**Kick-off: tracked inspection and mowing robot for solar plants**

We look after photovoltaic plants that are often far from a road or a phone mast. We need a driverless, battery-powered tracked robot for our own crews. It drives along the module rows, takes thermal pictures of the modules on both sides and the wiring beneath them, and mows as it goes. It reports by satellite. We will build 10 a year.

**Work**
- Inspect for 30 hours on one charge at 0.3 m/s, or mow for at least 7 hours.
- Reach 0.8 m/s between rows. Climb a 15° slope, and stand on it without power.
- On level ground, leave the grass 80 to 120 mm high over a strip at least 350 mm wide. Stones must not fly out.

**Limits**
- At most 1.7 m long, 1.1 m wide and 0.75 m high, to pass between and below the module tables.
- At most 350 kg, and 15 kPa on the ground, because the rows are soft after rain.
- Pass over a 40 mm stone lying between the tracks, even while the robot bounces on rough ground.
- IP65, in air up to 40 °C.

**Safety**
- It stops when it touches something ahead at inspection speed, and can then back away by itself.
- Anyone beside it can stop it by hand. The blades stand still within 2 s.
- A dead robot can be towed out of the row.

**It must fit**
- Our charging dock: two contacts 64 mm apart, about 175 mm above the ground, 48 V and 30 A.
- Our flat satellite antenna, 303 x 475 mm, with four M6 holes at 110 x 220 mm.
- Two positioning antennas with 5/8-11 studs.
- Our 44 mm sensor mast, fitted when needed.

Our workshop does general machining, fabrication and assembly. Outside firms nearby offer casting, moulding, forging, heat treatment, coating, springs, rubber goods and electronics.

**Design reasoning**

**What the slope and a single stone ask for**

I plan for 285 kg, so the weight is 2.8 kN. On 15° the slope takes 2.8 kN x sin 15° = 0.72 kN, and soft grass perhaps a tenth of the weight, 0.28 kN. The tracks must pull 1.0 kN together. The worst case for the running gear is the whole 2.8 kN on one wheel that stands on a stone.

**Where the tracks, cutter and battery go**

I take a bought rubber track 200 mm wide, with 38 links of 72 mm and 696 mm on the ground. At the permitted 350 kg, 150 mm tracks would press with 3.43 kN / (2 x 0.15 x 0.696 m²) = 16.4 kPa, which is too much. 300 mm tracks would widen the robot from 972 to 1,172 mm, also too much.

A cutter ahead of the hull would add its 444 mm shroud to a length of 1,483 mm and break the 1.7 m limit. It goes under the belly, between the tracks. The drives sit in the nose and the 68 kg battery behind the middle, so that they balance.

**Keeping the wheels on the ground and the track tight**

Rigid road wheels would pass every stone to the cameras. Rocking pairs would halve the lift but absorb no shock. I use eight sprung arms, two on each pin, whose wheels rise 33 mm and drop 24 mm. Most springs carry about 580 N at rest (38.5 mm x 15 N/mm). The rearmost arms get 26 N/mm springs, because the track's pull lifts them.

The arms are 15 mm S355, 30 mm deep at the neck. A stone under the far wheel twists one with 2.8 kN x 94.5 mm = 265 N m. That gives 160 MPa of shear and, with 70 MPa of bending, about 285 MPa equivalent against a yield of 355. The 22 mm axle sees 2.8 kN x 87 mm / 1,045 mm³ = 233 MPa.

Each rear idler rides on a sliding tube. A screw sets a nut inside it, and a caged 20 N/mm spring between nut and idler takes up slack as the arms move. At peak drive the idler is pushed with about 3.6 kN, which would press the spring solid. So the idler backs only 4 mm and then rests on the nut.

**Turning the sprockets**

Eleven teeth give a pitch radius of 126 mm. Each side needs 1.0 kN x 126 mm / 2 = 63 N m on the slope. Turning on the spot adds about 51 N m if the grass grips with 0.6, so a turn on the slope takes 114 N m.

A 750 W motor with a 40:1 reducer gives 2.4 x 40 x 0.9 = 86 N m continuously, and 170 N m at peak against the reducer's 200. At 3,000 rpm the track runs at 75 x 0.792 m = 59 m/min, or 0.99 m/s.

In line, reducer, motor and brake would take about 277 mm a side, or 554 mm in a hull 454 mm wide inside. Right-angle reducers let the motors lean up and back instead.

The track's pull stays off the reducer. Two 6207 bearings in a flanged housing carry the shaft, and the outer one sees about 4.5 kN at peak. A 4 N m spring-applied brake on each motor holds 160 N m at the sprocket, where the slope asks for 46.

**Cutting without throwing stones**

One disc with three swinging blades sweeps 422 mm at a height of 100 mm, directly on a 1.2 kW motor. A fixed bar would be simpler, but would pass the blow of every stone to the motor shaft. Swinging blades fold back. The steel shroud ends at 88 mm, below the blades, and rubber fingers hang from it to 40 mm. They let grass in and hold stones back.

From the motor's full 3,000 rpm, an 8 N m brake would stop the rotor's 0.046 kg m² in 0.046 x 314 / 8 = 1.8 s, which leaves the relay and brake only 0.2 s to react. So the controller holds the disc to 2,000 rpm, and it stands after 0.046 x 209 / 8 = 1.2 s. The motor still gives 3.8 N m x 209 = 0.79 kW there, and mowing takes 600 W.

**Stopping at a touch**

A rubber safety edge yields only by its own thickness. I hang a steel tube on two arms instead, which swings back 34 mm and trips two switches after about 10. It is 972 mm wide, because a tube of 920 would leave the axle ends uncovered by 26 mm on each side.

Two stop buttons sit on the tail and one on each shoulder near the nose. With the tail's alone, someone beside the nose would have to run after a reversing robot. Two relay channels run through the bumper switches and all four buttons. Either channel cuts all three motors and closes all the brakes. To back away, the control board bridges the bumper switches for a few seconds, never the stop buttons, and the cutter stays braked.

**A closed hull without moulds**

Ten hulls a year don't justify moulds or press tools. The tub is 5 mm and the deck 3 mm 5052 aluminium, laser-cut, folded and TIG-welded. This asks for flat faces, one bend radius for each thickness and relieved corners. Covers are 2 mm, with their corners welded shut, on foam gaskets. The deck comes down with play at its skirts, which shims fill.

The side frames are mostly laser-cut 5 mm S235, MAG-welded. Sprockets and blades are cut from wear plate. Shafts, hubs, pins and sleeves are turned, and the mast socket is milled. Wheels, bearings, seals, motors, reducers, brakes, sensors and all electronics but the control board are bought.

**Thirty hours of current**

Inspecting takes about 115 W for the tracks and 110 W for the electronics, with the satellite antenna awake a quarter of the time. The 51.2 V, 150 Ah battery holds 7.68 kWh, and 225 W x 30 h = 6.75 kWh. Mowing adds 600 W, which leaves 6.75 / 0.825 = 8.2 h.

A heat exchanger of 10 W/K keeps dust out and lets the electronics' 110 W warm the hull by 11 K. Power leads run mainly along the right wall and signals along the left. The converter is fed ahead of the contactor, so the link survives a stop.

**Putting it together, and changing a track**

The side frames are built on the bench with arms, tensioner and inner wheels, then bolted to the tub at its bulkheads. Drives, controllers, cutter, battery and electronics tray follow. The equipped deck comes down last, before bumper and covers.

A track slides on from the side with its sprocket, while the idler is drawn in. Then the outer wheels go on.

**Check against the brief**

- Inspecting for 30 h: met by the sum; even at 250 W the battery lasts 30.7 h. To be tested on real grass. Below 88% of its capacity an aged battery misses the 30 h even at 225 W and must be replaced.
- Mowing for 7 h: 8.2 h by the sum, to be tested.
- Speed: met, 0.99 m/s of 0.8. Slope: 63 N m needed of 86 rated, and the brakes hold 160 where 46 are asked, but climbing takes a grip of 1.0 / 2.7 = 0.37 and standing 0.27. Wet grass has to be tested; if it gives less, the treads must change.
- Size: met, 1,483 x 972 x 640 mm of 1,700 x 1,100 x 750. Mass: met, 285 kg planned of 350. Ground pressure: met, 10 kPa of 15.
- 40 mm stone: met on firm ground; 49 mm remain under the skids at full bump, and the rubber fingers bend over the stone. Missed on soft ground: the 10 mm treads sink in and leave 39, so the skids must rise or the bump stops act sooner.
- Grass: to be tested; the blades cut 100 mm high and 422 mm wide, but the skids and shroud bend the grass first. Flying stones: to be tested.
- Blades still in 2 s: to be tested; 1.2 s by the sum leaves 0.8 s for the relay and brake to react. Whether the disc cuts cleanly at 2,000 rpm has to be tested too.
- IP65 and 40 °C: to be tested. Sun, drives and mowing add heat to the 11 K; their sum has to be worked out against what the battery and electronics bear.
- Stopping at a touch: missed for what is too high to drive over but lower than 340 mm, which passes beneath the tube, and for what hangs higher than 372 mm but lower than the robot's 640, which passes over it; elsewhere to be tested at 0.3 m/s. At full speed the robot slides about 80 mm, further on a wet slope, and the bumper reaches its stop, so the depth camera must slow it first. Before release a second bumper must catch what passes beneath the tube, a hoop on the tube must catch what passes over it, and a safety-rated scanner must take over the slowing, in case the camera misses someone. The second bumper needs pivots of its own, since a push below the present ones, 207 mm up, only presses the arms onto their feet. Its springs and switches, and a trip force that tall grass doesn't reach, have to be worked out, as have the hoop's shape round the depth camera's view, the scanner's place, its view over the grass and its link to the stop circuit. Backing away: to be tested, with the timed bridge.
- Stopping by hand: met, with two buttons on the tail and one on each side near the nose, all in both relay channels. While it drives forwards, a push on the bumper stops it too.
- Towing: met, with four eyes and latching brake releases behind the nose cover.
- Dock: contacts met, 64 mm apart and 175 mm up, but the battery's 16 cells fill at about 56 to 58 V, so the buyer must say what the 48 V dock gives. Antennas and mast: met (110 x 220 mm, 5/8-11, 44 mm). Thermal view of modules and wiring: to be tested.
- Driving by itself and reporting by satellite: not shown; the software has to be written and reception tested beside the modules.
- Volume: met, since no piece needs a tool of its own. Not costed.

The second bumper, the hoop, the safety-rated scanner and the higher skids or earlier bump stops aren't in the model yet.

I accept some weak spots. Outer wheels and sprocket nuts must come off to change a track. The electronics tray and cutter motor come out only with the deck off. With all the weight on one wheel, the arms keep a margin of only 1.2, and the pivot pins need cold-drawn bar.

design.py (build123d, millimetres) builds the pieces and their assembly, and ends with product, the parts list, where each made piece names the folder of its shop programs. Part 1 of 5:

FILE: design.py
"""Tracked rover that inspects and mows solar plants. The nose points to -x; the left side is -y."""
import math
from collections import defaultdict, namedtuple
from math import cos, radians, sin, tan

from build123d import *


SIDES = {"left": -1, "right": 1}
CLEAR = {3: 3.4, 4: 4.5, 5: 5.5, 6: 6.6, 8: 9, 10: 11, 12: 13.5}  # clearance holes
CLINCH_HOLE = {3: 4.2, 4: 5.4, 5: 6.4, 6: 8.7}  # for self-clinching nuts and standoffs
PITCH = {3: 0.5, 4: 0.7, 5: 0.8, 6: 1, 8: 1.25, 10: 1.5, 12: 1.75, 16: 2}
BEND_R = {2: 2, 3: 4, 5: 6.5}  # inner bend radius for each thickness
LID_T, SKIN_T, TUB_T, PLATE_T = 2, 3, 5, 5
SEAM, LID_SEAM = 0.2, 0.35  # gap at a welded corner, each side
Coil = namedtuple("Coil", "outer wire coils free fitted")

# Tracks: 200 x 72 x 38
TRACK_Y, TRACK_W, TRACK_T = 362, 200, 12
TRACK_PITCH, TRACK_LINKS = 72, 38
TRACK_BITE = 0.3  # the wheels sink so far into the rubber
TREAD_H, TREAD_W, TREAD_SWEEP = 10, 24, 26
FIRST_TREAD = 10  # along the track, from the first road wheel
GUIDE_Y, GUIDE_W, GUIDE_H = 53, 18, 26  # guide lugs
SOCKET_L, SOCKET_W = 42, 22  # holes for the sprocket's teeth

# Wheels: moulded nylon castor wheels, with sealed bearings in a moulded-in steel sleeve
WHEEL_D, WHEEL_W, WHEEL_EDGE = 150, 36, 5
WHEEL_RIM_D, WHEEL_HUB_D, WHEEL_SLEEVE = 118, 54, 34
WHEEL_RIBS, RIB_W, RIB_DEPTH, WEB_DEPTH, POCKET_R, POCKET_STEP = 6, 5, 6, 13, 2, 0.5
WHEEL_Y = (TRACK_W - WHEEL_W) / 2  # from the middle of the track
CORE_BORE, CORE_D, CORE_L = 15, 20, 39  # the bearings' inner rings with their spacer
AXLE_D, AXLE_SEAT, AXLE_HOLE, AXLE_L = 22, 14.98, 22.2, 248  # 2.8 kN on one far wheel gives 235 MPa
AXLE_END, AXLE_END_L, AXLE_THREAD = 12, 24, 21
AXLE_BODY = 2 * WHEEL_Y - CORE_L
ROAD_Z = TREAD_H + TRACK_T + WHEEL_D / 2
CARRIER = (-19, 296)
IDLER = (510, 260)

# Suspension: two sprung arms on each pivot
PIVOT_X, PIVOT_Z, ARM_L, BUMP_ANGLE, REBOUND_ANGLE = 230, 115, 118, 16, 12  # the wheels rise 33 and drop 24
ARM_DROP = PIVOT_Z - ROAD_Z
ARM_T, ARM_OFFSET, ARM_BOSS_R, ARM_END, HORN = 15, 5, 26, 19, (12, 38)
ARM_BELLY_X = 45  # the arm keeps its full depth from here to the axle, against the twist of a stone under one wheel
SLEEVE_D, SLEEVE_BORE, SLEEVE_START, SLEEVE_L = 35, 23, 1.7, 32
PIN_D, PIN_SEAT, PIN_THREAD, PIN_LEAD = 19.95, 20, 20, (17, 4)  # it runs in the 20 mm bushes; its tapered end draws the arms into line
PIN_FLATS, PIN_FLATS_L, PIN_GRIP = 17, 10, 12  # for a spanner, behind the inner plate
DRAW_STUD, DRAW_X = 8, 40  # two studs and a bridge draw each pair of arms up against their springs while the pin goes in
REBOUND_BAR, REBOUND_Z = (20, 10), 148
SPRING_LEVER, SPRING_BORE, SPRING_COILS, SPRING_FREE = 95, 44, 7, 152
SPRING_WIRE, REAR_SPRING_WIRE = 6, 7  # 15 N/mm and 580 N at rest; 26 N/mm and 1010 N on the rear arms, which the track's pull lifts
SEAT_D, SEAT_T, SEAT_SPIGOT, SEAT_H = 58, 4, (43, 34), 27
BUMP_D, BUMP_H, BUMP_STUD = 30, 50, 10  # the rubber meets the seat at 9 degrees and carries 700 N at 16, with the coils 11 off solid
SEAT_Y = AXLE_D / 2 - ARM_DROP  # the arm's upper edge, from the pivot

# Side frames
FRAME_GAP = 71
FRAME_TOP, FRAME_BOTTOM, FRAME_FRONT, FRAME_REAR = 300, 160, -400, 402
FRAME_OUT = FRAME_GAP / 2 + PLATE_T
LUG_Z, LUG_ROOT, LUG_TIP, EAR_R, SPROCKET_ROOM = 82, 150, 76, 22, 138
SLANT_XS, SLANT_Z, SLANT_SIZE, SLANT_ANGLE = (-312, -237, -179, -121, 126, 184, 242, 303, 364), 252, (52, 20), -48
LEVEL_Z = 195
LEVEL_SLOTS = [(-310, 56, 28), (-PIVOT_X, 36, 16), (-150, 86, 28), (150, 86, 28), (PIVOT_X, 36, 16), (315, 76, 28)]  # x, length, width
LUG_SLOT_Z, LUG_SLOT = 160, (24, 8)
LUG_HOLE_D, LUG_HOLE = 10, (-PIVOT_X - 34, PIVOT_Z)
WINDOW_X, WINDOW_Z, WINDOW = 66, 247, (38, 62)  # for the tensioner's spanner
STRIP_L, FRONT_STRIP_X, REAR_STRIP_X = 290, -195, 237
FLOOR_STRIP = (-356, 382)
OUTRIGGER_XS, OUTRIGGER_Z, OUTRIGGER = (-272, 126), 256, (80, 50, 4)
FLANGE, FLANGE_BOLTS = (100, 116, 12), (52, 86)  # its bolts stand close to the bulkhead

# Tensioners: the spindle sets a nut inside the slider, and a caged spring between nut and idler keeps 780 N in the track
SLIDER, SLIDER_X0, SLIDER_X1 = (70, 50, 3), 160, 540
SLIDER_PLAY, SLIDER_R = 0.5, 5
TENSION_IN, TENSION_OUT = 35, 15  # in to change the track, out as it wears
TAKE_UP, RECOIL = 25, 4  # the spring takes up 43 of track, and all four arms at bump free 34; under drive the idler backs onto the nut
STOP_X, STOP_D, STOP_STRIP_T = 330, 10, 10
NUT_PLATE, NUT_PLATE_R, NUT_X, CAGE_PIN_D, CAGE_PIN_Y = (63, 43, 15), 4, 190, 6, 20
IDLER_SPRING = Coil(42, 6, 14, 190, 125)  # 20 N/mm, 1310 N
PUSH_TUBE, PUSH_COLLAR = (28, 3), (63, 42, 8)
BLOCK_X, BLOCK_T, BLOCK_BORE = 90, 15, 16.2  # thrust block
SPINDLE_D, SPINDLE_L, COLLAR_D, COLLAR_L = 16, 124, 28, 8
SPINDLE_PIN = (4, 20)  # across the tip, so that the nut can't leave the thread
STUB_D, STUB_L, HEX_AF, HEX_L, NECK_D, NECK_W = 15.9, 44, 13, 22, 12, 8
LOCK_SCREW_L, LOCK_RELIEF, LOCK_TURNS = 40, 12, 18

# Sprockets and their bearings; z runs outward from the tub's wall
SPROCKET = (-495, 215)
SPROCKET_R, SPROCKET_T, TEETH = 121, 15, 11
TOOTH_H, TOOTH_ROOT, TOOTH_TIP = 14, 30, 20
SPOKES, SPOKE_W, OPENING_R = 8, 16, (68, 103)
STUDS, STUD_CIRCLE, STUD_ANGLE = 4, 110, 70
TUB_Y = 232
HOUSING_D, HOUSING_L, HOUSING_BORE, SPIGOT_D, SPIGOT_L = 86, 104, 66, 85, 8
HOUSING_FLANGE_D, HOUSING_FLANGE_T, HOUSING_BOLTS, HOUSING_CIRCLE = 136, 10, 6, 112
B6207, HOUSING_SEAT, SHAFT_SEAT = (35, 72, 17), 71.98, 35.01  # N7 and k5
INNER_BEARING_Z, OUTER_BEARING_Z = -5, 76
HUB_Z = HOUSING_L + 2
HUB_D, HUB_BORE, HUB_L, HUB_FLANGE_D = 60, 30, 42, 134
HUB_FLANGE_T = TRACK_Y - SPROCKET_T / 2 - TUB_Y - HUB_Z
SHAFT_START, SHAFT_STEP, SHAFT_END = -66, -10, 173
SHAFT_SHOULDER_D, SEAL_LAND_D, SHAFT_SPACER_D, SHAFT_FIT = 44, 50, 45, 29.97
SHAFT_THREAD, SHAFT_PITCH, SPLIT_HOLE = 20, 1.5, 5
KEY, KEY_DEPTH, KEYWAY_TO = (32, 8, 7), 4, 18.3  # DIN 6885 key on a 30 shaft
KEY_ZS = (-42, HUB_Z + 20)
CASTLE_Z, CASTLE_D, CASTLE_H, CASTLE_THREAD = HUB_Z + HUB_L + 3, 28, 16, 10
SPLIT_Z = CASTLE_Z + CASTLE_THREAD + SPLIT_HOLE / 2 + 0.2

# Gear motors
MOTOR_TILT, RATIO = 50, 40
REDUCER_D, REDUCER_W, REDUCER_NECK_D, REDUCER_L = 130, 110, 96, 135
MOTOR_W, MOTOR_L, MOTOR_SPIGOT, MOTOR_CIRCLE, MOTOR_SHAFT = 80, 125, 70, 90, 19

# Tub
BELLY_Z, FENDER_Z = 125, 405
FLOOR_Z = BELLY_Z + TUB_T
BOW = ((-592, FLOOR_Z), (-679, 328))  # foot and top, as x, z
STERN = ((596, FLOOR_Z), (630, FENDER_Z))
BROW_TOP, BROW_GLAND, BROW_VENT = (-655, FENDER_Z + SKIN_T), (-25, 51), (60, 51)  # the brow closes the tub under the nose
SEAL_H, SEAL_BITE, SEAL_LAP = 28, 1.5, 14  # sponge strips at nose and tail, drawn as the deck squeezes them by a third
BULKHEAD_TOP, LEDGE_W, LIP_TOP = 340, 42, 438
SKIRT_GAP, SKIRT_SHIM = 6, (18, 5)  # the deck comes down with 4.5 clear of each nut; shims fill what is left
EDGE_SEAL_H, EDGE_SEAL_WALL, EDGE_SEAL_BITE = 8, 2, 1.5  # clipped on the fenders' lips; the skirt slides down its ramp
RIVET_NUT_HOLE, RIVET_NUT_HEAD = 9, (13, 1.5)  # their holes are spotted through the deck at its first fitting
TOW_EYES, TOW_EYE_R, TOW_EYE_D = ((-648, 180), (640, 180)), 24, 22  # for towing and lashing, cut in both walls
WALL_RIB, WALL_RIB_X, WALL_RIB_Z = (8, 20), 78, 145  # on both sides of each bearing housing
M12_HOLE, M18_HOLE, M20_HOLE = 12.3, 18.3, 20.3  # for vent and switches, sensors, glands

# Deck
DECK_Z, DECK_Y, DECK_FRONT, DECK_REAR = 510, 280, -385, 490
SHOULDER_ANGLE, NOSE_ANGLE, TAIL_ANGLE, CHIN_ANGLE = 18, 17, 31, 108
SKIRT_Y, SKIRT_Z = 437, 410
NOSE_L, NOSE_Y, CHIN_L, TAIL_L, TAIL_Y, TAIL_Z = 370, 272, 92, 176, 298, 394
CHEEK_TOP_X, CHEEK_FOOT_X, CHEEK_NOTCH = -405, -377, (-557, 405)
SKIRT_SCREW_XS, SKIRT_SCREW_Z = (-337, -151, 98, 350, 538), 423
BRACKET_XS, BRACKET_W, BRACKET_SCREWS, BRACKET_VS = (62, 428), 104, 64, (38, 148)  # v runs down the shoulder
RIB_Y, RIB_VS, RIB_T, RIB_THREAD = 282, (52, 134), 8, 12  # the tail is screwed to a rib on each fender
NOSE_STOP = (-410, 96)  # x, v of a stop button on each shoulder, below the thermal cameras' line of sight

# Covers
COVER, COVER_H, MIDDLE_X, REAR_X = (390, 554), 17, -138, 274
COVER_SCREWS = [(x, y) for x in (-172, 172) for y in (-247, 0, 247)]
SLOPE_COVER_H = 19
NOSE_COVER = [(-285, 30), (285, 30), (348, 132), (260, 298), (-260, 298), (-348, 132)]  # across, down the nose
PANEL, PANEL_V = (500, 124), 100
SCREW_INSET, OPENING_INSET = 21, 36
GASKET_T, GASKET_W, GASKET_PROUD, RIM_Z = 4, 12, 1, 2.8  # a lid's rim presses 30% into the foam
SWITCH_Y, STOP_YS, BUTTON_Y, LAMP_YS = 0, (-100, 100), 192, (-150, -192)  # both mushrooms stop it; the blue start button lies sunk in its collar
SWITCH_DEEP, FITTING_DEEP = 62, 42  # behind the panel
HATCH, HATCH_H, HATCH_X, HATCH_V = (224, 106), 13, 242, 97
COAMING_W, COAMING_H, HATCH_PLAY, HAND_HOLE = 6, 8, 1, (196, 78)  # a frame on the deck locates the hatch over a hand hole to the harness
RISER, RISER_X, CATCH_X = (20, 30, 8), 129, 123  # it ends 5 under the hatch's top, so that the bails press the soft gasket with 55 N

# Antennas, mast socket, camera hood
DISH, DISH_X, DISH_Z = (303, 475), -139, 567
MOUNT, MOUNT_T, MOUNT_SCREWS = (170, 280), 8, (110, 220)
DISH_SEAL = (30, 50, 12)  # bore, outside, height; the antenna squeezes it by a third
POST_X, POST_Y, POST_W, POST_H, POST_R, POST_SCREW, POST_TAP = -299, 371, 28, 43, 2, 9.5, 11
POST_THREAD, POST_PITCH, POST_BORE, POST_THREAD_L = 15.875, 25.4 / 11, 13.5, 16  # 5/8-11, the survey antennas' standard
STAND_W, STAND_Z, STAND_YS, STAND_ANGLE, STAND_FOOT = 92, 533, (348, 403), 60, 23
STAND_SCREWS, STAND_VS, STAND_SLOT_PITCH, GLAND_V = 64, (32, 151), 25, 96
STUB_ANTENNA = (28, 64)
SOCKET_X, SOCKET_BASE, SOCKET_Z = -372, (60, 146), 536
SIGHT_D, SIGHT_X, SIGHT_Z = 12, 17, 11.5  # holes in both legs of the socket's base
THERMAL, LENS_D = (56, 62, 21), 11.4  # a camera head under the base looks through them at each row of modules
THERMAL_Y = SOCKET_BASE[1] / 2 - LID_T - 0.5 - THERMAL[1] / 2
THERMAL_PLUG, THERMAL_SCREWS, PLUG_HOLE, PLUG_RING = (8, 0), [(8, -22), (8, 22)], 16, (20, 2)
SOCKET_PLATE, SOCKET_SCREWS, SOCKET_D, SOCKET_BORE, SOCKET_H = (60, 128, 8), (38, 104), 58, 44, 38
SOCKET_LUG, SLIT_W, PINCH_Y, PINCH_Z = (22, 41), 6, -34, 28
RELIEF_Z, RELIEF_W = SOCKET_PLATE[2] + 0.5, 2  # a saw cut frees the jaws from the foot and lets rain out
HOOD_XS, HOOD_W, HOOD_Z, HOOD_SCREWS = (-748, -690), 142, 447, (26, 104)
CAMERA, CAMERA_X = (40, 120, 24), -724
NOSE_GROMMET, LARGE_GROMMET, SMALL_GROMMET = (-25, 312), (16, 7), (12, 7)  # split, in holes that pass a USB or an SMA plug

# Bumper: it swings back 34 against two springs and opens the stop circuit after 10. v runs up the bow, w stands out from it
BUMPER_D, BUMPER_WALL, BUMPER_R, BUMPER_X, BUMPER_Z = 32, 2, 100, -803, 356
BUMPER_Y, BUMPER_END, BUMPER_ANGLE = 261, 195, 38  # it reaches out to the axle ends
STAY_Y, BUMPER_V, BUMPER_W, BUMPER_SWING = 150, 95, 25, 12  # its pivots; the places below are measured from them
FOOT_W, FOOT_VS, HEEL_V, PLUNGER_V, BUFFER_V, BUMPER_SPRING_V = 76, (-46, 90), -32, 30, 50, 74
FOOT_SCREWS = [(-26, HEEL_V), (26, HEEL_V), (0, BUMPER_SPRING_V)]  # the upper one's head centres the spring
BUMPER_BOSS_R, BUMPER_BUSH = 16, (10.2, 15.9, 6)
BUMPER_SPRING = Coil(16, 1.8, 8, 50, 40)  # 4 N/mm; 80 N on the tube trips the switches
SWITCH_NECK, PLUNGER_W, PLUNGER_GAP, PLUNGER_TRAVEL = 10, 19, 0.5, 7

# Cutter
CUTTER_X, CUTTER_MOTOR_D, CUTTER_MOTOR_H, CUTTER_SPIGOT, CUTTER_CIRCLE = -85, 130, 165, 80, 108
CUTTER_SHAFT, CUTTER_KEY = 20, (16, 6, 6)
DISC_D, DISC_T, DISC_Z, BLADES, BLADE_CIRCLE = 320, 4, 104, 3, 280  # it cuts at 100, and nothing that turns is lower than 96
CUTTER_HUB_D, CUTTER_HUB_L, CUTTER_FLANGE_D, CUTTER_FLANGE_T, DISC_CIRCLE = 40, 21, 80, 10, 60
BLADE_L, BLADE_W, BLADE_T, BLADE_HOLE, BLADE_BEVEL = 70, 40, 4, 22.3, 30
BUSH_D, BUSH_L, BUSH_HEAD_D, BUSH_HEAD_T, SUNK_HEAD = 22, 4.5, 32, 3, 22.4  # the blade's screw lies flush in it
SHROUD_D, SHROUD_Z, SHROUD_EDGE = 444, 88, 0.5  # closed all round, to 11 below the blades; its free edge is chamfered
CURTAIN_ZS, CURTAIN_T, FINGERS, FINGER_GAP = (40, 115), 3, 24, 1  # rubber fingers let the grass in and keep stones from flying out
BAND_Z, BAND_W, BAND_T = 98, 12, 0.8
SKID_X, SKID_W, SKID_Z, SKID_ANGLE = 240, 420, 82, 30  # ahead of the cutter and behind it, they lift the hull over what is higher
SHROUD_PLATE_D, SHROUD_BORE, SHROUD_CIRCLE = 458, 372, 400

# Battery and electronics
BATTERY, BATTERY_X = (284, 400, 300), 284
PAN_H, PAN_PLAY = 30, 4
BATTERY_Z = FLOOR_Z + SKIN_T
CLAMP_BAR, CLAMP_SCREWS, CLAMP_POST, CLAMP_THREAD = (25, 480, 12), (254, 458), (30, 20), 18
PAD, PAD_Y, PAD_SQUEEZE = (25, 10), 184, 1.5  # about 500 N on each corner of the battery
CLAMP_Z = BATTERY_Z + BATTERY[2] + PAD[1] - PAD_SQUEEZE
CLAMP_POST_H = CLAMP_Z - FENDER_Z - SKIN_T
ISOLATOR_YS, LEDGE_HOLE, DRIVER_HOLE = (-150, -40, 150), 26, 14  # holes under the rear cover let a driver reach the tray's rear screws
ISOLATOR_D, ISOLATOR_H = 20, 20
TRAY, TRAY_LIP = (390, 380), 20
TRAY_X, TRAY_Z = sum(OUTRIGGER_XS) / 2, BULKHEAD_TOP + ISOLATOR_H
UNIT_EAR = 14
CONTROLLER, CONTROLLER_Z, TRACTION_Y, CUTTER_CONTROLLER_Y = (130, 95, 45), 232, 62, 115
TRAY_UNITS = {  # size, and place on the tray: signals on the left, power on the right, the fuses right under the middle cover
    "Computer": ((130, 110, 52), (-72, -122)),
    "Router": ((100, 80, 34), (-87, -12)),
    "Fuse distributor": ((110, 70, 36), (-82, 85)),
    "Main fuse": ((90, 36, 36), (-92, 155)),
    "Positioning receiver": ((70, 60, 26), (85, -42)),
    "Antenna supply": ((100, 50, 32), (85, 17)),
    "Converter": ((100, 70, 38), (85, 82)),
    "Contactor": ((60, 50, 60), (75, 150)),
}
BOARD, BOARD_AT, BOARD_SCREWS, BOARD_LIFT = (130, 100, 1.6), (95, -127), (120, 90), 7
BOARD_SOCKETS = {  # keyed headers along its edges
    "supply": (42, 42), "contactor": (27, 42), "cutter brake": (15, 42), "right brake": (3, 42), "left brake": (-9, 42),
    "stop": (-21.8, 42), "right bumper": (-35.4, 42), "left bumper": (-49, 42),
    "start": (42, -42), "ready lamp": (26, -42), "fault lamp": (10, -42), "battery": (-8, -42), "cutter": (-26, -42), "left drive": (-44, -42),
    "right drive": (-57, 14), "computer": (-57, -14), "right sonar": (59, -19), "left sonar": (59, -32),
    "left stop": (-57, -28), "right stop": (59, 20),  # the buttons near the nose
}
COOLER, COOLER_V = (420, 150, 140), 163  # inside the stern; it blows the hull's air and outside air along two sides of one core
COOLER_SCREWS = [(x, y) for x in (-195, 0, 195) for y in (-63, 63)]
COOLER_PORT, COOLER_PORT_X, LOUVRES, LOUVRE_W = (136, 100), 100, 10, 8
SONARS = [(-150, 255), (150, 255)]  # they watch behind the robot, which reverses slowly and with its cutter still
CHARGE_BLOCK, CHARGE_SCREWS, CHARGE_WINDOW, CHARGE_V = (160, 74, 12), (130, 44), (104, 32), 48
GROOVE, GROOVE_R, GROOVE_W, GROOVE_DEPTH, GROOVE_CORD = (148, 62), 10, 3, 2, 2.5  # its O-ring is squeezed 20%
CONTACT_Y, CONTACT_AF, CONTACT_D, CONTACT_T, CONTACT_L = 32, 30, 35, 5, 34  # a hexagon head, for a spanner
CONTACT_RING, CONTACT_RING_SEAT, RING_DEPTH = (8, 2), 13, 1.5  # 2 mm O-rings are squeezed 25%


# ---------------------------------------------------------------- sheet-metal features

ON_FLOOR = (Align.CENTER, Align.CENTER, Align.MIN)
HANGING = (Align.CENTER, Align.CENTER, Align.MAX)
UP, DOWN, HOME, FLIP = (0, 0, 1), (0, 0, -1), Location(), Rot(180, 0, 0)


def grid(long, wide):
    return [(x * long / 2, y * wide / 2) for x, y in ((-1, -1), (1, -1), (1, 1), (-1, 1))]


def ring(d, count, start=0):
    return [(d / 2 * cos(radians(start + 360 * k / count)), d / 2 * sin(radians(start + 360 * k / count))) for k in range(count)]


def moved(points, x, y=0):
    return [(u + x, v + y) for u, v in points]


def sides_of(points):
    return list(zip(points, [*points[1:], points[0]]))


def corner_turns(points):
    """The angle in radians by which an outline turns at each corner."""
    ways = [Vector(b) - Vector(a) for a, b in sides_of(points)]
    return [radians(ways[k - 1].get_angle(way)) for k, way in enumerate(ways)]


def inset(points, by):
    """A convex, anticlockwise outline, drawn in all round."""
    ways = [(Vector(b) - Vector(a)).normalized() for a, b in sides_of(points)]
    corners = [Vector(p) + (Vector(-way.Y, way.X) + way * tan(turn / 2)) * by for p, way, turn in zip(points, ways, corner_turns(points))]
    return [(c.X, c.Y) for c in corners]


def meet(a, b, c):
    """The point where three planes meet."""
    (n1, d1), (n2, d2), (n3, d3) = [(p.z_dir, p.z_dir.dot(p.origin)) for p in (a, b, c)]
    return (n2.cross(n3) * d1 + n3.cross(n1) * d2 + n1.cross(n2) * d3) / n1.dot(n2.cross(n3))


def at_x(x):
    return Plane.YZ.offset(x)


def at_y(y):
    return Plane.ZX.offset(y)


def at_z(z):
    return Plane.XY.offset(z)


def other_side(point):
    return Vector(point.X, -point.Y, point.Z)


def setback(t, angle=90):
    """From the start of a bend to the sharp outer corner."""
    return (BEND_R[t] + t) * tan(radians(angle / 2))


class Panel:
    """One flat face of a sheet-metal piece. Its metal lies from z = 0 to t of its plane."""

    def __init__(self, plane, t, knee=None, half=0):
        self.plane, self.t, self.knee, self.half = plane, t, knee, half
        self.top = plane.offset(t)

    def flat(self, point):
        local = self.plane.to_local_coords(point) if isinstance(point, Vector) else Vector(point)
        return local.X, local.Y

    def point(self, x, y, z=0):
        return self.plane.from_local_coords((x, y, z))

    def across(self, y):
        """The plane square to the sheet, y from its root."""
        return Plane(self.point(0, y), z_dir=self.plane.y_dir)

    def on(self, points, lift=0):
        return [self.plane.location * Pos(*self.flat(p), self.t + lift) for p in points]

    def under(self, points):
        return [self.plane.location * Pos(*self.flat(p)) * FLIP for p in points]

    def bent(self, a, b, angle):
        """The flange beyond the edge a to b, which has the sheet on its left. A positive angle folds up."""
        a, b = self.point(*self.flat(a)), self.point(*self.flat(b))
        along, up, r = (a - b).normalized(), self.plane.z_dir, BEND_R[self.t]
        axis = Axis((a + b) / 2 + up * (self.t + r if angle > 0 else -r), along if angle > 0 else -along)
        turn = lambda v: v.rotate(Axis((0, 0, 0), axis.direction), abs(angle))
        plane = Plane(axis.position + turn((a + b) / 2 - axis.position), x_dir=along, z_dir=turn(up))
        return Panel(plane, self.t, ([a, b, b + up * self.t, a + up * self.t], abs(angle), axis), (a - b).length / 2)

    def bent_at(self, y, angle):
        return self.bent((self.half, y), (-self.half, y), angle)

    def bent_onto(self, face, angle):
        """The flange that this one needs to land on a face, and this one's length."""
        off = [face.to_local_coords(self.bent_at(y, angle).plane.origin).Z for y in (0, 1)]
        length = off[0] / (off[0] - off[1])
        return self.bent_at(length, angle), length

    def plate(self, outline):
        """Adds the panel and the bend at its root."""
        if self.knee:
            section, angle, axis = self.knee
            revolve(Face(Wire.make_polygon(section)), axis, angle)
        extrude(Face(Wire.make_polygon([self.point(*self.flat(p)) for p in outline])), self.t, dir=self.plane.z_dir)

    def flange(self, length, *beyond):
        """Adds a flange as wide as its bend; beyond gives the rest of its outline, if it isn't square."""
        self.plate([(-self.half, 0), (self.half, 0), *(beyond or [(self.half, length), (-self.half, length)])])

    def holes(self, d, points):
        with BuildSketch(self.plane) as holes:
            with Locations(*map(self.flat, points)):
                Circle(d / 2)
        extrude(holes.sketch, self.t, mode=Mode.SUBTRACT)

    def slots(self, long, wide, points, angle=0):
        with BuildSketch(self.plane) as slots:
            with Locations(*map(self.flat, points)):
                SlotOverall(long, wide, rotation=angle)
        extrude(slots.sketch, self.t, mode=Mode.SUBTRACT)

    def window(self, outline, r):
        with BuildSketch(self.plane) as window:
            Polygon(*outline, align=None)
            fillet(window.vertices(), r)
        extrude(window.sketch, self.t, mode=Mode.SUBTRACT)


def mitre(rim, end, wing):
    """Tapers one end of a rim's bend from the corner of the flat to the full wing, so that it closes on its neighbour."""
    _, angle, axis = rim.knee
    out, centre = rim.plane.x_dir * end, axis.position + rim.plane.x_dir * end * (rim.half - wing)
    radial = (rim.knee[0][0] + rim.knee[0][1]) / 2 - axis.position
    for share in (-0.25, 0, 0.25, 0.5, 0.75, 1, 1.25):
        way = radial.normalized().rotate(Axis((0, 0, 0), axis.direction), share * angle)
        corners = [centre + way * r + out * run for r, run in ((1, share * wing), (3 * rim.t + 2, share * wing), (3 * rim.t + 2, wing + 1), (1, wing + 1))]
        add(Face(Wire.make_polygon(corners)))
    loft(mode=Mode.SUBTRACT)


def pan(outline, height, t=LID_T, way=-1):
    """Adds a sheet with a flange on every side: a lid (way -1) that stands on its gasket, or a tray (way 1) that drains at its corners. Gives its flat."""
    base = Panel(at_z(height - t if way < 0 else 0), t)
    flat, deep = inset(outline, setback(t)), height - setback(t) - (RIM_Z if way < 0 else 0)
    base.plate(flat)
    wings = [BEND_R[t] * tan(turn / 2) - LID_SEAM if way < 0 else 0 for turn in corner_turns(flat)]
    for (a, b), (wing_a, wing_b) in zip(sides_of(flat), sides_of(wings)):
        along = (Vector(b) - Vector(a)).normalized()
        rim = base.bent(tuple(Vector(a) - along * wing_a)[:2], tuple(Vector(b) + along * wing_b)[:2], 90 * way)
        with BuildPart() as side:
            rim.flange(deep)
            if way < 0:  # a lid's corners close to a seam, which is TIG-welded and dressed; the bead is not drawn
                mitre(rim, 1, wing_a)
                mitre(rim, -1, wing_b)
        add(side.part)
    return base


def turned(*profile):
    """Adds a body of revolution about z from (radius, z) corners."""
    with BuildSketch(Plane.XZ) as section:
        Polygon(*profile, align=None)
    revolve(section.sketch, Axis.Z)


def stepped(steps, edge=0.5):
    """The (radius, z) corners of a run of (diameter, from, to) steps, with a lead-in on each proud corner."""
    corners = []
    for k, (d, start, end) in enumerate(steps):
        before, after = steps[k - 1][0] if k else 0, steps[k + 1][0] if k + 1 < len(steps) else 0
        corners += [(d / 2 - edge, start), (d / 2, start + edge)] if d - before > 3 * edge else [(d / 2, start)]
        corners += [(d / 2, end - edge), (d / 2 - edge, end)] if d - after > 3 * edge else [(d / 2, end)]
    return corners


def bored(steps, edge=0.5):
    """The same for a bore, with a lead-in at each mouth."""
    corners = [(d / 2, z) for d, start, end in steps for z in (start, end)]
    (r0, z0), (r1, z1) = corners[0], corners[-1]
    return [(r0 + edge, z0), (r0, z0 + edge), *corners[1:-1], (r1, z1 - edge), (r1 + edge, z1)]


def solid_of(outside, inside=None):
    turned(*outside, *(inside[::-1] if inside else [(0, outside[-1][1]), (0, outside[0][1])]))


# ---------------------------------------------------------------- the planes of the hull

FLOOR = Panel(at_z(BELLY_Z), TUB_T)
FLOOR_Y = TUB_Y - setback(TUB_T)
FLOOR_OUTLINE = [(BOW[0][0] - TUB_T, -FLOOR_Y), (STERN[0][0] + TUB_T, -FLOOR_Y), (STERN[0][0] + TUB_T, FLOOR_Y), (BOW[0][0] - TUB_T, FLOOR_Y)]
WALLS = {-1: FLOOR.bent(*FLOOR_OUTLINE[:2], 90), 1: FLOOR.bent(*FLOOR_OUTLINE[2:], 90)}
INSIDE_Y = TUB_Y - TUB_T


def end_panel(foot, top, way, t=TUB_T):
    """An end plate of the tub: y runs up its outer face, z inward."""
    rise = Vector(top[0] - foot[0], 0, top[1] - foot[1])
    return Panel(Plane((foot[0], 0, foot[1]), x_dir=(0, way, 0), z_dir=Vector(0, way, 0).cross(rise)), t), rise.length


BOW_PANEL, BOW_L = end_panel(*BOW, 1)
BROW_FOOT = BOW_PANEL.point(0, BOW_L, TUB_T)
BROW_PANEL, BROW_L = end_panel((BROW_FOOT.X, BROW_FOOT.Z), BROW_TOP, 1, SKIN_T)
STERN_PANEL, STERN_L = end_panel(*STERN, -1)
BULKHEAD = Panel(Plane((-TUB_T / 2, 0, FLOOR_Z), x_dir=(0, 1, 0), z_dir=(1, 0, 0)), TUB_T)
BULKHEAD_H = BULKHEAD_TOP - FLOOR_Z - setback(TUB_T)
BULKHEAD_AT = {"front": Pos(OUTRIGGER_XS[0], 0, 0), "rear": Pos(OUTRIGGER_XS[1], 0, 0) * Rot(0, 0, 180)}

TOP = Panel(at_z(DECK_Z - SKIN_T), SKIN_T)
TOP_Y = DECK_Y - setback(SKIN_T, SHOULDER_ANGLE)
TOP_OUTLINE = [(DECK_FRONT, -TOP_Y), (DECK_REAR, -TOP_Y), (DECK_REAR, TOP_Y), (DECK_FRONT, TOP_Y)]
SHOULDERS = {-1: TOP.bent(*TOP_OUTLINE[:2], -SHOULDER_ANGLE), 1: TOP.bent(*TOP_OUTLINE[2:], -SHOULDER_ANGLE)}
NOSE = TOP.bent(TOP_OUTLINE[3], TOP_OUTLINE[0], -NOSE_ANGLE)
TAIL = TOP.bent(*TOP_OUTLINE[1:3], -TAIL_ANGLE)
SHOULDER = Plane((0, DECK_Y, DECK_Z), x_dir=(1, 0, 0), z_dir=SHOULDERS[1].plane.z_dir)  # the right one's outer face
SHOULDER_L = (SKIRT_Y - DECK_Y) / cos(radians(SHOULDER_ANGLE)) - setback(SKIN_T, SHOULDER_ANGLE) - setback(SKIN_T, 90 - SHOULDER_ANGLE)
SKIRT_IN = at_y(SKIRT_Y - SKIN_T)
CHIN_IN, TAIL_LIP_IN = NOSE.bent_at(NOSE_L, -CHIN_ANGLE).plane, TAIL.bent_at(TAIL_L, TAIL_ANGLE - 90).plane


def plane_through(a, b, c):
    return Plane(a, x_dir=b - a, z_dir=(b - a).cross(c - a))


CHEEK_TOP = meet(SHOULDERS[1].plane, SKIRT_IN, at_x(CHEEK_TOP_X))
CHEEK_FOOT = Vector(CHEEK_FOOT_X, SKIRT_Y - SKIN_T, SKIRT_Z)
NOSE_TIP = meet(NOSE.plane, CHIN_IN, at_y(NOSE_Y))
NOSE_CHEEK = Panel(plane_through(CHEEK_TOP, CHEEK_FOOT, NOSE_TIP), SKIN_T)
TAIL_CORNER, TAIL_TIP = meet(SHOULDERS[1].plane, TAIL.plane, SKIRT_IN), meet(TAIL.plane, TAIL_LIP_IN, at_y(TAIL_Y))
TAIL_FOOT = Vector(TAIL_CORNER.X, TAIL_CORNER.Y, SKIRT_Z)
TAIL_CHEEK = Panel(plane_through(TAIL_CORNER, TAIL_TIP, TAIL_FOOT), SKIN_T)
CHIN_FOOT = meet(CHIN_IN, NOSE.bent_at(NOSE_L, -CHIN_ANGLE).across(CHIN_L), NOSE_CHEEK.plane)
TAIL_LIP_FOOT = Vector(TAIL_TIP.X, TAIL_Y, TAIL_Z)


LIP_Y = SKIRT_Y - SKIN_T - SKIRT_GAP  # the outer face of the fender's lip
FENDER_Y = LIP_Y - setback(SKIN_T)
FENDER_TIP = meet(NOSE_CHEEK.plane.offset(-3), at_z(CHIN_FOOT.Z + 30), at_x(BOW[1][0] + 4))
FENDER_EDGE = [(STERN[1][0] + TUB_T, TAIL_Y), (TAIL_CORNER.X - 6, FENDER_Y), (CHEEK_FOOT_X + 4, FENDER_Y), (FENDER_TIP.X, FENDER_TIP.Y - 8)]


def beside(s, x):
    """The place of a piece that is drawn for the right side at x = 0."""
    return Pos(x, 0, 0) * Rot(0, 0, 90 - 90 * s)


def on_shoulder(s, x, v, lift=0):
    return beside(s, x) * SHOULDER.location * Pos(0, v, lift)


def outward(s, x, y, z):
    """A place whose z points out of the robot's side s."""
    return Plane((x, s * y, z), x_dir=(1, 0, 0), z_dir=(0, s, 0)).location


def upright(s, x, y, z):
    """The same, with its y up."""
    return Plane((x, s * y, z), x_dir=(-s, 0, 0), z_dir=(0, s, 0)).location


def spots(at, points):
    return [(at * Pos(*p)).position for p in points]


def unit_holes(size):
    """The holes in the ears of a cased unit."""
    return grid(size[0] + UNIT_EAR, size[1] - 16)


NOSE_SCREWS = inset(NOSE_COVER, SCREW_INSET)
PANEL_SCREWS = inset(grid(*PANEL), SCREW_INSET - 3)
RIB_SCREWS = [(s * RIB_Y, v) for s in (-1, 1) for v in RIB_VS]
HATCH_AT = {s: on_shoulder(s, HATCH_X, HATCH_V) for s in (-1, 1)}
BRACKET_TOP = SHOULDER.offset(-SKIN_T - RIVET_NUT_HEAD[1])  # the deck lies on the heads of its nuts
BRACKET_NUTS = [(x * BRACKET_SCREWS / 2, v) for x in (-1, 1) for v in BRACKET_VS]
THERMAL_AT = {s: Pos(SOCKET_X, s * THERMAL_Y, DECK_Z) for s in (-1, 1)}
FOOT_AT = {s: BOW_PANEL.plane.location * Pos(s * STAY_Y, BUMPER_V) * Rot(0, 180, 0) for s in (-1, 1)}  # y runs up the bow, z out of it
ARM_PLANE = Plane((0, 0, BUMPER_W), x_dir=(0, 1, 0), z_dir=(1, 0, 0)).location  # in a foot's frame: x is v and y is w, from the pivot
CONTROLLERS = {  # their places, in each bulkhead's own frame
    "front": [Plane((-TUB_T / 2, s * TRACTION_Y, CONTROLLER_Z), x_dir=(0, 0, -1), z_dir=(-1, 0, 0)).location for s in (-1, 1)],
    "rear": [Plane((TUB_T / 2, -CUTTER_CONTROLLER_Y, CONTROLLER_Z), x_dir=(0, 0, -1), z_dir=(1, 0, 0)).location],
}
CLAMP_SPOTS = moved(grid(*CLAMP_SCREWS), BATTERY_X)
CONTACTS = [(s * CONTACT_Y, 0) for s in (-1, 1)]
TRAY_SCREWS = [p for size, at in TRAY_UNITS.values() for p in moved(unit_holes(size), *at)]
ISOLATOR_SPOTS = [spot for y in ISOLATOR_YS for spot in ((OUTRIGGER_XS[0] + LEDGE_HOLE, y), (OUTRIGGER_XS[1] - LEDGE_HOLE, -y))]


def housing_bolts(s):
    """The bolt circle of the reducer on side s, which leans with the motor."""
    return ring(HOUSING_CIRCLE, HOUSING_BOLTS, -s * MOTOR_TILT + 30)


# ---------------------------------------------------------------- the track's path

TRACK_WHEELS = [((-PIVOT_X - ARM_L, ROAD_Z), WHEEL_D / 2), ((PIVOT_X + ARM_L, ROAD_Z), WHEEL_D / 2), (IDLER, WHEEL_D / 2), (CARRIER, WHEEL_D / 2), (SPROCKET, SPROCKET_R)]
CORD = TEETH * TRACK_PITCH / (2 * math.pi) - SPROCKET_R  # the cords' depth under the inner face


def track_line(lift):
    """The arcs and straights round the wheels, lift outside them; x, y here are the robot's x, z."""
    normals = []
    for (a, ra), (b, rb) in sides_of(TRACK_WHEELS):
        run = Vector(b) - Vector(a)
        normals.append(math.atan2(run.Y, run.X) - math.acos((ra - rb) / run.length))
    rim = lambda wheel, angle: Vector(wheel[0]) + Vector(cos(angle), sin(angle)) * (wheel[1] + lift)
    edges = []
    for k, (wheel, following) in enumerate(sides_of(TRACK_WHEELS)):
        wrap = (normals[k] - normals[k - 1]) % (2 * math.pi)
        edges.append(Edge.make_three_point_arc(*(rim(wheel, normals[k - 1] + wrap * f) for f in (0, 0.5, 1))))
        edges.append(Edge.make_line(rim(wheel, normals[k]), rim(following, normals[k])))
    return edges


def track_stations(shift):
    """A place at each pitch, on the track's inner face: x along it, z outward."""
    edges, places = track_line(CORD), []
    length = sum(e.length for e in edges)
    for link in range(TRACK_LINKS):
        run, k = (FIRST_TREAD + (link + shift) * length / TRACK_LINKS) % length, 0
        while run > edges[k].length:
            run, k = run - edges[k].length, k + 1
        point, way = edges[k] @ (run / edges[k].length), edges[k] % (run / edges[k].length)
        out = Vector(way.Y, -way.X)
        places.append(Plane(point - out * CORD, x_dir=way, z_dir=out).location)
    return places


FRONT_SOCKET = min(track_stations(0.5), key=lambda place: place.position.X).position
TOOTH_ANGLE = math.degrees(math.atan2(FRONT_SOCKET.Y - SPROCKET[1], FRONT_SOCKET.X - SPROCKET[0]))


# ---------------------------------------------------------------- tub

def make_tub():
    with BuildPart() as tub:
        FLOOR.plate(FLOOR_OUTLINE)
        for s, wall in WALLS.items():
            root = wall.plane.origin.Z
            side = [(FLOOR_OUTLINE[0][0], root), (FLOOR_OUTLINE[1][0], root), (STERN[1][0] + TUB_T, FENDER_Z), (BOW[1][0] + 4, FENDER_Z), (BOW[1][0] - 3, BOW[1][1] + 6), (BOW[0][0] - 12, root + 6)]
            wall.plate([Vector(x, s * TUB_Y, z) for x, z in side])
            for x, z in TOW_EYES:
                with BuildSketch(Plane(outward(s, x, INSIDE_Y, z))):
                    Circle(TOW_EYE_R)
                    Rectangle(2.5 * TOW_EYE_R, 2 * TOW_EYE_R, align=(Align.MIN if x < 0 else Align.MAX, Align.CENTER))
                    Circle(TOW_EYE_D / 2, mode=Mode.SUBTRACT)
                extrude(amount=TUB_T)
            drive = outward(s, SPROCKET[0], TUB_Y, SPROCKET[1])
            wall.holes(SPIGOT_D + 0.4, [drive.position])
            wall.holes(CLEAR[8], spots(drive, housing_bolts(s)))
            wall.holes(CLEAR[10], [p for x in OUTRIGGER_XS for p in spots(outward(s, x, TUB_Y, OUTRIGGER_Z), grid(*FLANGE_BOLTS))])
        FLOOR.holes(CUTTER_SPIGOT + 0.4, [(CUTTER_X, 0)])
        FLOOR.holes(CLEAR[8], moved(ring(CUTTER_CIRCLE, 4, 45), CUTTER_X))
        FLOOR.holes(CLINCH_HOLE[6], moved(ring(SHROUD_CIRCLE, 6, 30), CUTTER_X))
    return tub.part


def make_wall_rib():
    with BuildPart() as rib:
        Box(*WALL_RIB, FENDER_Z - WALL_RIB_Z, align=ON_FLOOR)
    return rib.part


SKID_LEG = Panel(Plane((0, 0, 0), x_dir=(0, 1, 0), z_dir=(-1, 0, 0)), TUB_T, half=SKID_W / 2)


def make_skid():
    drop = BELLY_Z - SKID_Z - setback(TUB_T)
    ramp = SKID_LEG.bent_at(drop, 90 + SKID_ANGLE)
    with BuildPart() as skid:
        SKID_LEG.flange(drop)
        ramp.flange(-ramp.top.origin.Z / sin(radians(SKID_ANGLE)))
    return skid.part


def end_outline(length, relief=8):
    """A plate across the tub, with its lower corners cut clear of the bends."""
    return [(-INSIDE_Y + relief, 0), (INSIDE_Y - relief, 0), (INSIDE_Y, relief), (INSIDE_Y, length), (-INSIDE_Y, length), (-INSIDE_Y, relief)]


def make_bow_plate():
    with BuildPart() as bow:
        BOW_PANEL.plate(end_outline(BOW_L))
        BOW_PANEL.holes(CLINCH_HOLE[6], [p for at in FOOT_AT.values() for p in spots(at, FOOT_SCREWS)])
        BOW_PANEL.holes(M12_HOLE, [(s * STAY_Y, BUMPER_V + PLUNGER_V) for s in (-1, 1)])
    return bow.part


def make_brow_plate():
    with BuildPart() as brow:
        BROW_PANEL.plate(moved(grid(2 * INSIDE_Y, BROW_L), 0, BROW_L / 2))
        BROW_PANEL.holes(M20_HOLE, [BROW_GLAND])
        BROW_PANEL.holes(M12_HOLE, [BROW_VENT])
    return brow.part


def make_stern_plate():
    with BuildPart() as stern:
        STERN_PANEL.plate(end_outline(STERN_L + SKIN_T))
        STERN_PANEL.window(moved(grid(*CHARGE_WINDOW), 0, CHARGE_V), 6)
        STERN_PANEL.holes(5, moved(grid(*CHARGE_SCREWS), 0, CHARGE_V))  # tapped M5
        STERN_PANEL.holes(CLEAR[5], moved(COOLER_SCREWS, 0, COOLER_V))
        STERN_PANEL.slots(COOLER_PORT[1], LOUVRE_W, [(s * COOLER_PORT_X + (COOLER_PORT[0] - LOUVRE_W) * (k / (LOUVRES - 1) - 0.5), COOLER_V) for s in (-1, 1) for k in range(LOUVRES)], 90)
        STERN_PANEL.holes(M18_HOLE, SONARS)
    return stern.part


def bulkhead(which):
    with BuildPart() as plate:
        BULKHEAD.plate(end_outline(BULKHEAD_H))
        ledge = BULKHEAD.bent((INSIDE_Y, BULKHEAD_H), (-INSIDE_Y, BULKHEAD_H), 90)
        ledge.flange(LEDGE_W - setback(TUB_T))
        ledge.holes(CLEAR[6], [Vector(LEDGE_HOLE, y, BULKHEAD_TOP) for y in ISOLATOR_YS])
        BULKHEAD.holes(4, [p for at in CONTROLLERS[which] for p in spots(at, unit_holes(CONTROLLER))])  # tapped M4
    return plate.part


def make_front_bulkhead():
    return bulkhead("front")


def make_rear_bulkhead():
    return bulkhead("rear")


def make_right_fender():
    floor = Panel(at_z(FENDER_Z), SKIN_T)
    with BuildPart() as fender:
        floor.plate([(FENDER_EDGE[-1][0], INSIDE_Y), (FENDER_EDGE[0][0], INSIDE_Y), *FENDER_EDGE])
        lip = floor.bent(*FENDER_EDGE[1:3], 90)
        lip.flange(LIP_TOP - FENDER_Z - setback(SKIN_T))
        lip.holes(RIVET_NUT_HOLE, [Vector(x, SKIRT_Y, SKIRT_SCREW_Z) for x in SKIRT_SCREW_XS])
    return fender.part


def make_left_fender():
    with BuildPart() as fender:
        add(mirror(make_right_fender(), Plane.XZ, mode=Mode.PRIVATE))
    return fender.part


def make_shoulder_bracket():
    top = Panel(BRACKET_TOP.offset(-SKIN_T), SKIN_T)
    half, v0, v1 = BRACKET_W / 2 - setback(SKIN_T), BRACKET_VS[0] - 16, BRACKET_VS[1] + 11
    outline = [(-half, v0), (half, v0), (half, v1), (-half, v1)]
    leg = [Vector(0, top.point(0, v0).Y - 2, FENDER_Z + SKIN_T), Vector(0, FENDER_Y - 1, FENDER_Z + SKIN_T), Vector(0, FENDER_Y - 1, LIP_TOP + 4)]  # clear of the edge seal
    with BuildPart() as bracket:
        top.plate(outline)
        for edge, corners in ((outline[1:3], leg), ((outline[3], outline[0]), leg[::-1])):
            top.bent(*edge, -90).flange(0, *corners)
        top.holes(RIVET_NUT_HOLE, BRACKET_NUTS)
    return bracket.part


def make_tail_rib():
    ends = [TAIL.point(0, v) for v in (RIB_VS[0] - 14, RIB_VS[1] + 12)]
    with BuildPart() as rib:
        with BuildSketch():
            Polygon(*[(p.X, FENDER_Z + SKIN_T) for p in ends], *[(p.X, p.Z) for p in ends[::-1]], align=None)
        extrude(amount=RIB_T / 2, both=True)
        with Locations(*[Plane.XZ.location.inverse() * at for at in TAIL.on([(0, v) for v in RIB_VS], -SKIN_T)]):
            Hole(5 / 2, RIB_THREAD)  # tapped M5
    return rib.part


def make_battery_tray():
    with BuildPart() as tray:
        pan(grid(*(size + 2 * (PAN_PLAY + SKIN_T) for size in BATTERY[:2])), PAN_H, SKIN_T, 1)
    return tray.part


def make_clamp_post():
    with BuildPart() as post:
        Box(*CLAMP_POST, CLAMP_POST_H, align=HANGING)
        Hole(8 / 2, CLAMP_THREAD)  # tapped M8
    return post.part


def make_clamp_bar():
    with BuildPart() as bar:
        Box(*CLAMP_BAR, align=ON_FLOOR)
        with GridLocations(0, CLAMP_SCREWS[1], 1, 2):
            Hole(CLEAR[8] / 2)
    return bar.part


def make_electronics_tray():
    floor, outline = Panel(Plane.XY, SKIN_T), grid(TRAY[0], TRAY[1] - 2 * setback(SKIN_T))
    with BuildPart() as tray:
        floor.plate(outline)
        for a, b in (outline[:2], outline[2:]):
            floor.bent(a, b, 90).flange(TRAY_LIP - setback(SKIN_T))
        floor.holes(CLEAR[6], moved(ISOLATOR_SPOTS, -TRAY_X))
        floor.holes(CLINCH_HOLE[4], TRAY_SCREWS)
        floor.holes(CLINCH_HOLE[3], moved(grid(*BOARD_SCREWS), *BOARD_AT))
    return tray.part


def make_control_board():
    with BuildPart() as board:
        Box(*BOARD, align=ON_FLOOR)
        with GridLocations(*BOARD_SCREWS, 2, 2):
            Hole(3.2 / 2)
    return board.part


def groove_outline(by):
    """The charging block's O-ring groove, so far outside its middle."""
    with BuildSketch() as outline:
        RectangleRounded(GROOVE[0] + 2 * by, GROOVE[1] + 2 * by, GROOVE_R + by)
    return outline.sketch


def make_charging_block():
    groove = groove_outline(GROOVE_W / 2) - groove_outline(-GROOVE_W / 2)
    with BuildPart() as block:
        with BuildSketch():
            RectangleRounded(*CHARGE_BLOCK[:2], 6)
        extrude(amount=CHARGE_BLOCK[2])
        extrude(groove, GROOVE_DEPTH, dir=UP, mode=Mode.SUBTRACT)
        with GridLocations(*CHARGE_SCREWS, 2, 2):
            Hole(CLEAR[5] / 2)
        with Locations(*[(*p, CHARGE_BLOCK[2]) for p in CONTACTS]):
            CounterBoreHole(CLEAR[8] / 2, CONTACT_RING_SEAT / 2, RING_DEPTH)
    return block.part

CONTACT_PROFILE = [*stepped([(8, -CONTACT_L, 0)], 0.8)[:2], (8 / 2, 0), (CONTACT_D / 2, 0), (CONTACT_D / 2, CONTACT_T - 1.5), (CONTACT_AF / 2 - 0.5, CONTACT_T)]


def make_charging_contact():
    with BuildPart() as contact:
        solid_of(CONTACT_PROFILE)
        with BuildSketch():
            RegularPolygon(CONTACT_AF / 2, 6, major_radius=False)
        extrude(amount=CONTACT_L, both=True, mode=Mode.INTERSECT)
    return contact.part


# ---------------------------------------------------------------- deck

def make_deck():
    right, cheek = SHOULDERS[1], NOSE_CHEEK.plane
    skirt_root = [meet(right.plane, right.across(SHOULDER_L), end) for end in (at_x(CHEEK_TOP_X + 4), TAIL.plane.offset(-SEAM))]
    shoulder = [meet(right.plane, NOSE.plane.offset(-SEAM), cheek), meet(right.plane, right.across(SHOULDER_L), cheek), *skirt_root]
    with BuildPart() as deck:  # its hips are welded shut and dressed; they are drawn with their gap
        TOP.plate(TOP_OUTLINE)
        for s, panel in SHOULDERS.items():
            way = lambda points: points if s > 0 else [other_side(p) for p in points[::-1]]
            panel.flange(0, *way(shoulder)[::-1])
            skirt = panel.bent(*way(skirt_root)[::-1], SHOULDER_ANGLE - 90)
            skirt.flange(0, *way([CHEEK_FOOT, TAIL_FOOT])[::-1])
            skirt.holes(CLEAR[6], [Vector(x, s * SKIRT_Y, SKIRT_SCREW_Z) for x in SKIRT_SCREW_XS])
            panel.holes(CLEAR[6], [on_shoulder(s, x + dx * BRACKET_SCREWS / 2, v).position for x in BRACKET_XS for dx in (-1, 1) for v in BRACKET_VS])
            panel.holes(CLINCH_HOLE[5], [on_shoulder(s, POST_X + dx * STAND_SCREWS / 2, v).position for dx in (-1, 1) for v in STAND_VS])
            panel.holes(M20_HOLE, [on_shoulder(s, POST_X, GLAND_V).position])
            panel.holes(22.3, [on_shoulder(s, *NOSE_STOP).position])
            panel.window([panel.flat(p) for p in spots(HATCH_AT[s], grid(*HAND_HOLE))], 10)
            TOP.holes(CLEAR[4], spots(THERMAL_AT[s], THERMAL_SCREWS))
            TOP.holes(PLUG_HOLE, spots(THERMAL_AT[s], [THERMAL_PLUG]))
        hip, tip = meet(NOSE.plane, right.plane.offset(-SEAM), cheek), meet(NOSE.plane, NOSE.across(NOSE_L), cheek)
        NOSE.flange(0, hip, tip, other_side(tip), other_side(hip))
        NOSE.bent((NOSE_Y - 2, NOSE_L), (2 - NOSE_Y, NOSE_L), -CHIN_ANGLE).flange(0, CHIN_FOOT - Vector(0, SEAM, 0), other_side(CHIN_FOOT) + Vector(0, SEAM, 0))
        hip, tip = meet(TAIL.plane, right.plane.offset(-SEAM), TAIL_CHEEK.plane), meet(TAIL.plane, TAIL.across(TAIL_L), TAIL_CHEEK.plane)
        TAIL.flange(0, other_side(hip), other_side(tip), tip, hip)
        TAIL.bent((TAIL_Y, TAIL_L), (-TAIL_Y, TAIL_L), TAIL_ANGLE - 90).flange(0, other_side(TAIL_LIP_FOOT), TAIL_LIP_FOOT)
        for x in (MIDDLE_X, REAR_X):
            TOP.window(moved(inset(grid(*COVER), OPENING_INSET + 4), x), 12)
            TOP.holes(CLINCH_HOLE[6], moved(COVER_SCREWS, x))
        TOP.holes(DRIVER_HOLE, [p for p in ISOLATOR_SPOTS if p[0] > TRAY_X])
        NOSE.window(inset(NOSE_COVER, OPENING_INSET), 12)
        NOSE.holes(CLINCH_HOLE[6], NOSE_SCREWS)
        NOSE.holes(LARGE_GROMMET[0], [NOSE_GROMMET])
        TAIL.window(moved(inset(grid(*PANEL), OPENING_INSET - 6), 0, PANEL_V), 12)
        TAIL.holes(CLINCH_HOLE[6], moved(PANEL_SCREWS, 0, PANEL_V))
        TAIL.holes(CLEAR[5], RIB_SCREWS)
    return deck.part


def make_nose_cheek():
    plane = NOSE_CHEEK.plane
    outline = [CHEEK_TOP, CHEEK_FOOT, meet(plane, at_x(CHEEK_NOTCH[0]), at_z(CHEEK_NOTCH[1])), CHIN_FOOT, NOSE_TIP, meet(plane, NOSE.plane, SHOULDERS[1].plane)]
    with BuildPart() as cheek:
        Panel(Plane.XY, SKIN_T).plate([NOSE_CHEEK.flat(p) for p in outline])
    return cheek.part


def make_tail_cheek():
    with BuildPart() as cheek:
        Panel(Plane.XY, SKIN_T).plate([TAIL_CHEEK.flat(p) for p in (TAIL_CORNER, TAIL_TIP, TAIL_LIP_FOOT, TAIL_FOOT)])
    return cheek.part


def make_rear_cover():
    with BuildPart() as cover:
        pan(grid(*COVER), COVER_H).holes(CLEAR[6], COVER_SCREWS)
    return cover.part


def make_middle_cover():
    with BuildPart() as cover:
        top = pan(grid(*COVER), COVER_H)
        top.holes(CLEAR[6], COVER_SCREWS + moved(grid(*MOUNT_SCREWS), DISH_X - MIDDLE_X))
        top.holes(DISH_SEAL[0], [(DISH_X - MIDDLE_X, 0)])
    return cover.part


def make_nose_cover():
    with BuildPart() as cover:
        pan(NOSE_COVER, SLOPE_COVER_H).holes(CLEAR[6], NOSE_SCREWS)
    return cover.part


def make_control_panel():
    with BuildPart() as panel:
        top = pan(grid(*PANEL), SLOPE_COVER_H)
        top.holes(CLEAR[6], PANEL_SCREWS)
        top.holes(22.3, [(-y, 0) for y in (*STOP_YS, BUTTON_Y, *LAMP_YS)])  # the 22 mm panel standard
        top.holes(32.3, [(-SWITCH_Y, 0)])
    return panel.part


def bail_reach():
    """From the bail's pivot to the middle of its end: its length, and its slope down to the keeper in degrees."""
    length = TOGGLE_LATCH_E + TOGGLE_LATCH_XB - TOGGLE_LATCH_BAIL_T / 2
    return length, math.degrees(math.asin((HATCH_H - RISER[2]) / length))


def latch_x():
    """The latch's pivot, from the middle of the hatch."""
    length, slope = bail_reach()
    return CATCH_X + TOGGLE_LATCH_BAIL_T / 2 - length * cos(radians(slope)) + TOGGLE_LATCH_E


def make_shoulder_hatch():
    with BuildPart() as hatch:
        pan(grid(*HATCH), HATCH_H).holes(3.1, [(end * (latch_x() + x), 0) for end in (-1, 1) for x in TOGGLE_LATCH_HX])  # rivets
    return hatch.part


def make_hatch_coaming():
    long, wide = (size - 2 * (LID_T + HATCH_PLAY) for size in HATCH)
    with BuildPart() as coaming:
        with BuildSketch():
            RectangleRounded(long, wide, 2)
            RectangleRounded(long - 2 * COAMING_W, wide - 2 * COAMING_W, 4, mode=Mode.SUBTRACT)
        extrude(amount=COAMING_H)
    return coaming.part


def riser_holes():
    return [(CATCH_X + CATCH_HX - RISER_X, y * CATCH_PITCH / 2) for y in (-1, 1)]


def make_latch_riser():
    with BuildPart() as riser:
        Box(*RISER, align=ON_FLOOR)
        with Locations(*riser_holes()):
            Hole(3 / 2)  # tapped M3
    return riser.part


def gasket(outline, width=GASKET_W):
    with BuildPart() as foam:
        with BuildSketch() as frame:
            Polygon(*inset(outline, -GASKET_PROUD), align=None)
            Polygon(*inset(outline, width - GASKET_PROUD), align=None, mode=Mode.SUBTRACT)
            fillet(frame.vertices(), 2)
        extrude(amount=GASKET_T)
    return foam.part


def make_cover_gasket():
    return gasket(grid(*COVER))


def make_nose_gasket():
    return gasket(NOSE_COVER)


def make_panel_gasket():
    return gasket(grid(*PANEL))


def make_hatch_gasket():
    return gasket(grid(*HATCH), GASKET_PROUD + LID_T + HATCH_PLAY)


def make_antenna_gasket():
    with BuildPart() as foam:
        Cylinder(DISH_SEAL[1] / 2, DISH_SEAL[2], align=ON_FLOOR)
        Hole(DISH_SEAL[0] / 2)
    return foam.part


def make_antenna_mount():
    with BuildPart() as mount:
        with BuildSketch():
            RectangleRounded(*MOUNT, 30)
        extrude(amount=MOUNT_T)
        Hole(DISH_SEAL[1] / 2 + 1)
        with GridLocations(*MOUNT_SCREWS, 2, 2):
            Hole(CLEAR[6] / 2)
    return mount.part


POST_SCREWS = [(-POST_SCREW, -POST_SCREW), (POST_SCREW, POST_SCREW)]


def make_antenna_bracket():
    top, half = Panel(at_z(STAND_Z - LID_T), LID_T), STAND_W / 2
    outline = [(-half, STAND_YS[0]), (half, STAND_YS[0]), (half, STAND_YS[1]), (-half, STAND_YS[1])]
    with BuildPart() as bracket:
        top.plate(outline)
        top.holes(SMALL_GROMMET[0], [(0, POST_Y)])
        top.holes(CLEAR[4], moved(POST_SCREWS, 0, POST_Y))
        for edge, down, up, v in ((outline[:2], STAND_ANGLE, STAND_ANGLE + SHOULDER_ANGLE, STAND_VS[0]), (outline[2:], 90, 90 - SHOULDER_ANGLE, STAND_VS[1])):
            leg = top.bent(*edge, -down)
            foot, length = leg.bent_onto(SHOULDER, up)
            leg.flange(length)
            leg.slots(length - 16, 8, [(k * STAND_SLOT_PITCH, length / 2) for k in (-1, 0, 1)], 90)
            foot.flange(0, (half, STAND_FOOT - 6), (half - 6, STAND_FOOT), (6 - half, STAND_FOOT), (-half, STAND_FOOT - 6))
            foot.holes(26, [(0, STAND_FOOT + 3)])
            foot.holes(CLEAR[5], [on_shoulder(1, x * STAND_SCREWS / 2, v).position for x in (-1, 1)])
    return bracket.part


def make_antenna_post():
    with BuildPart() as post:
        with BuildSketch():
            RectangleRounded(POST_W, POST_W, POST_R)
        extrude(amount=POST_H)
        Hole(POST_BORE / 2)
        with Locations((0, 0, POST_H)):
            Hole(POST_THREAD / 2, POST_THREAD_L)
        with Locations(*[Pos(*p) * FLIP for p in POST_SCREWS]):
            Hole(4 / 2, POST_TAP)  # tapped M4
    return post.part
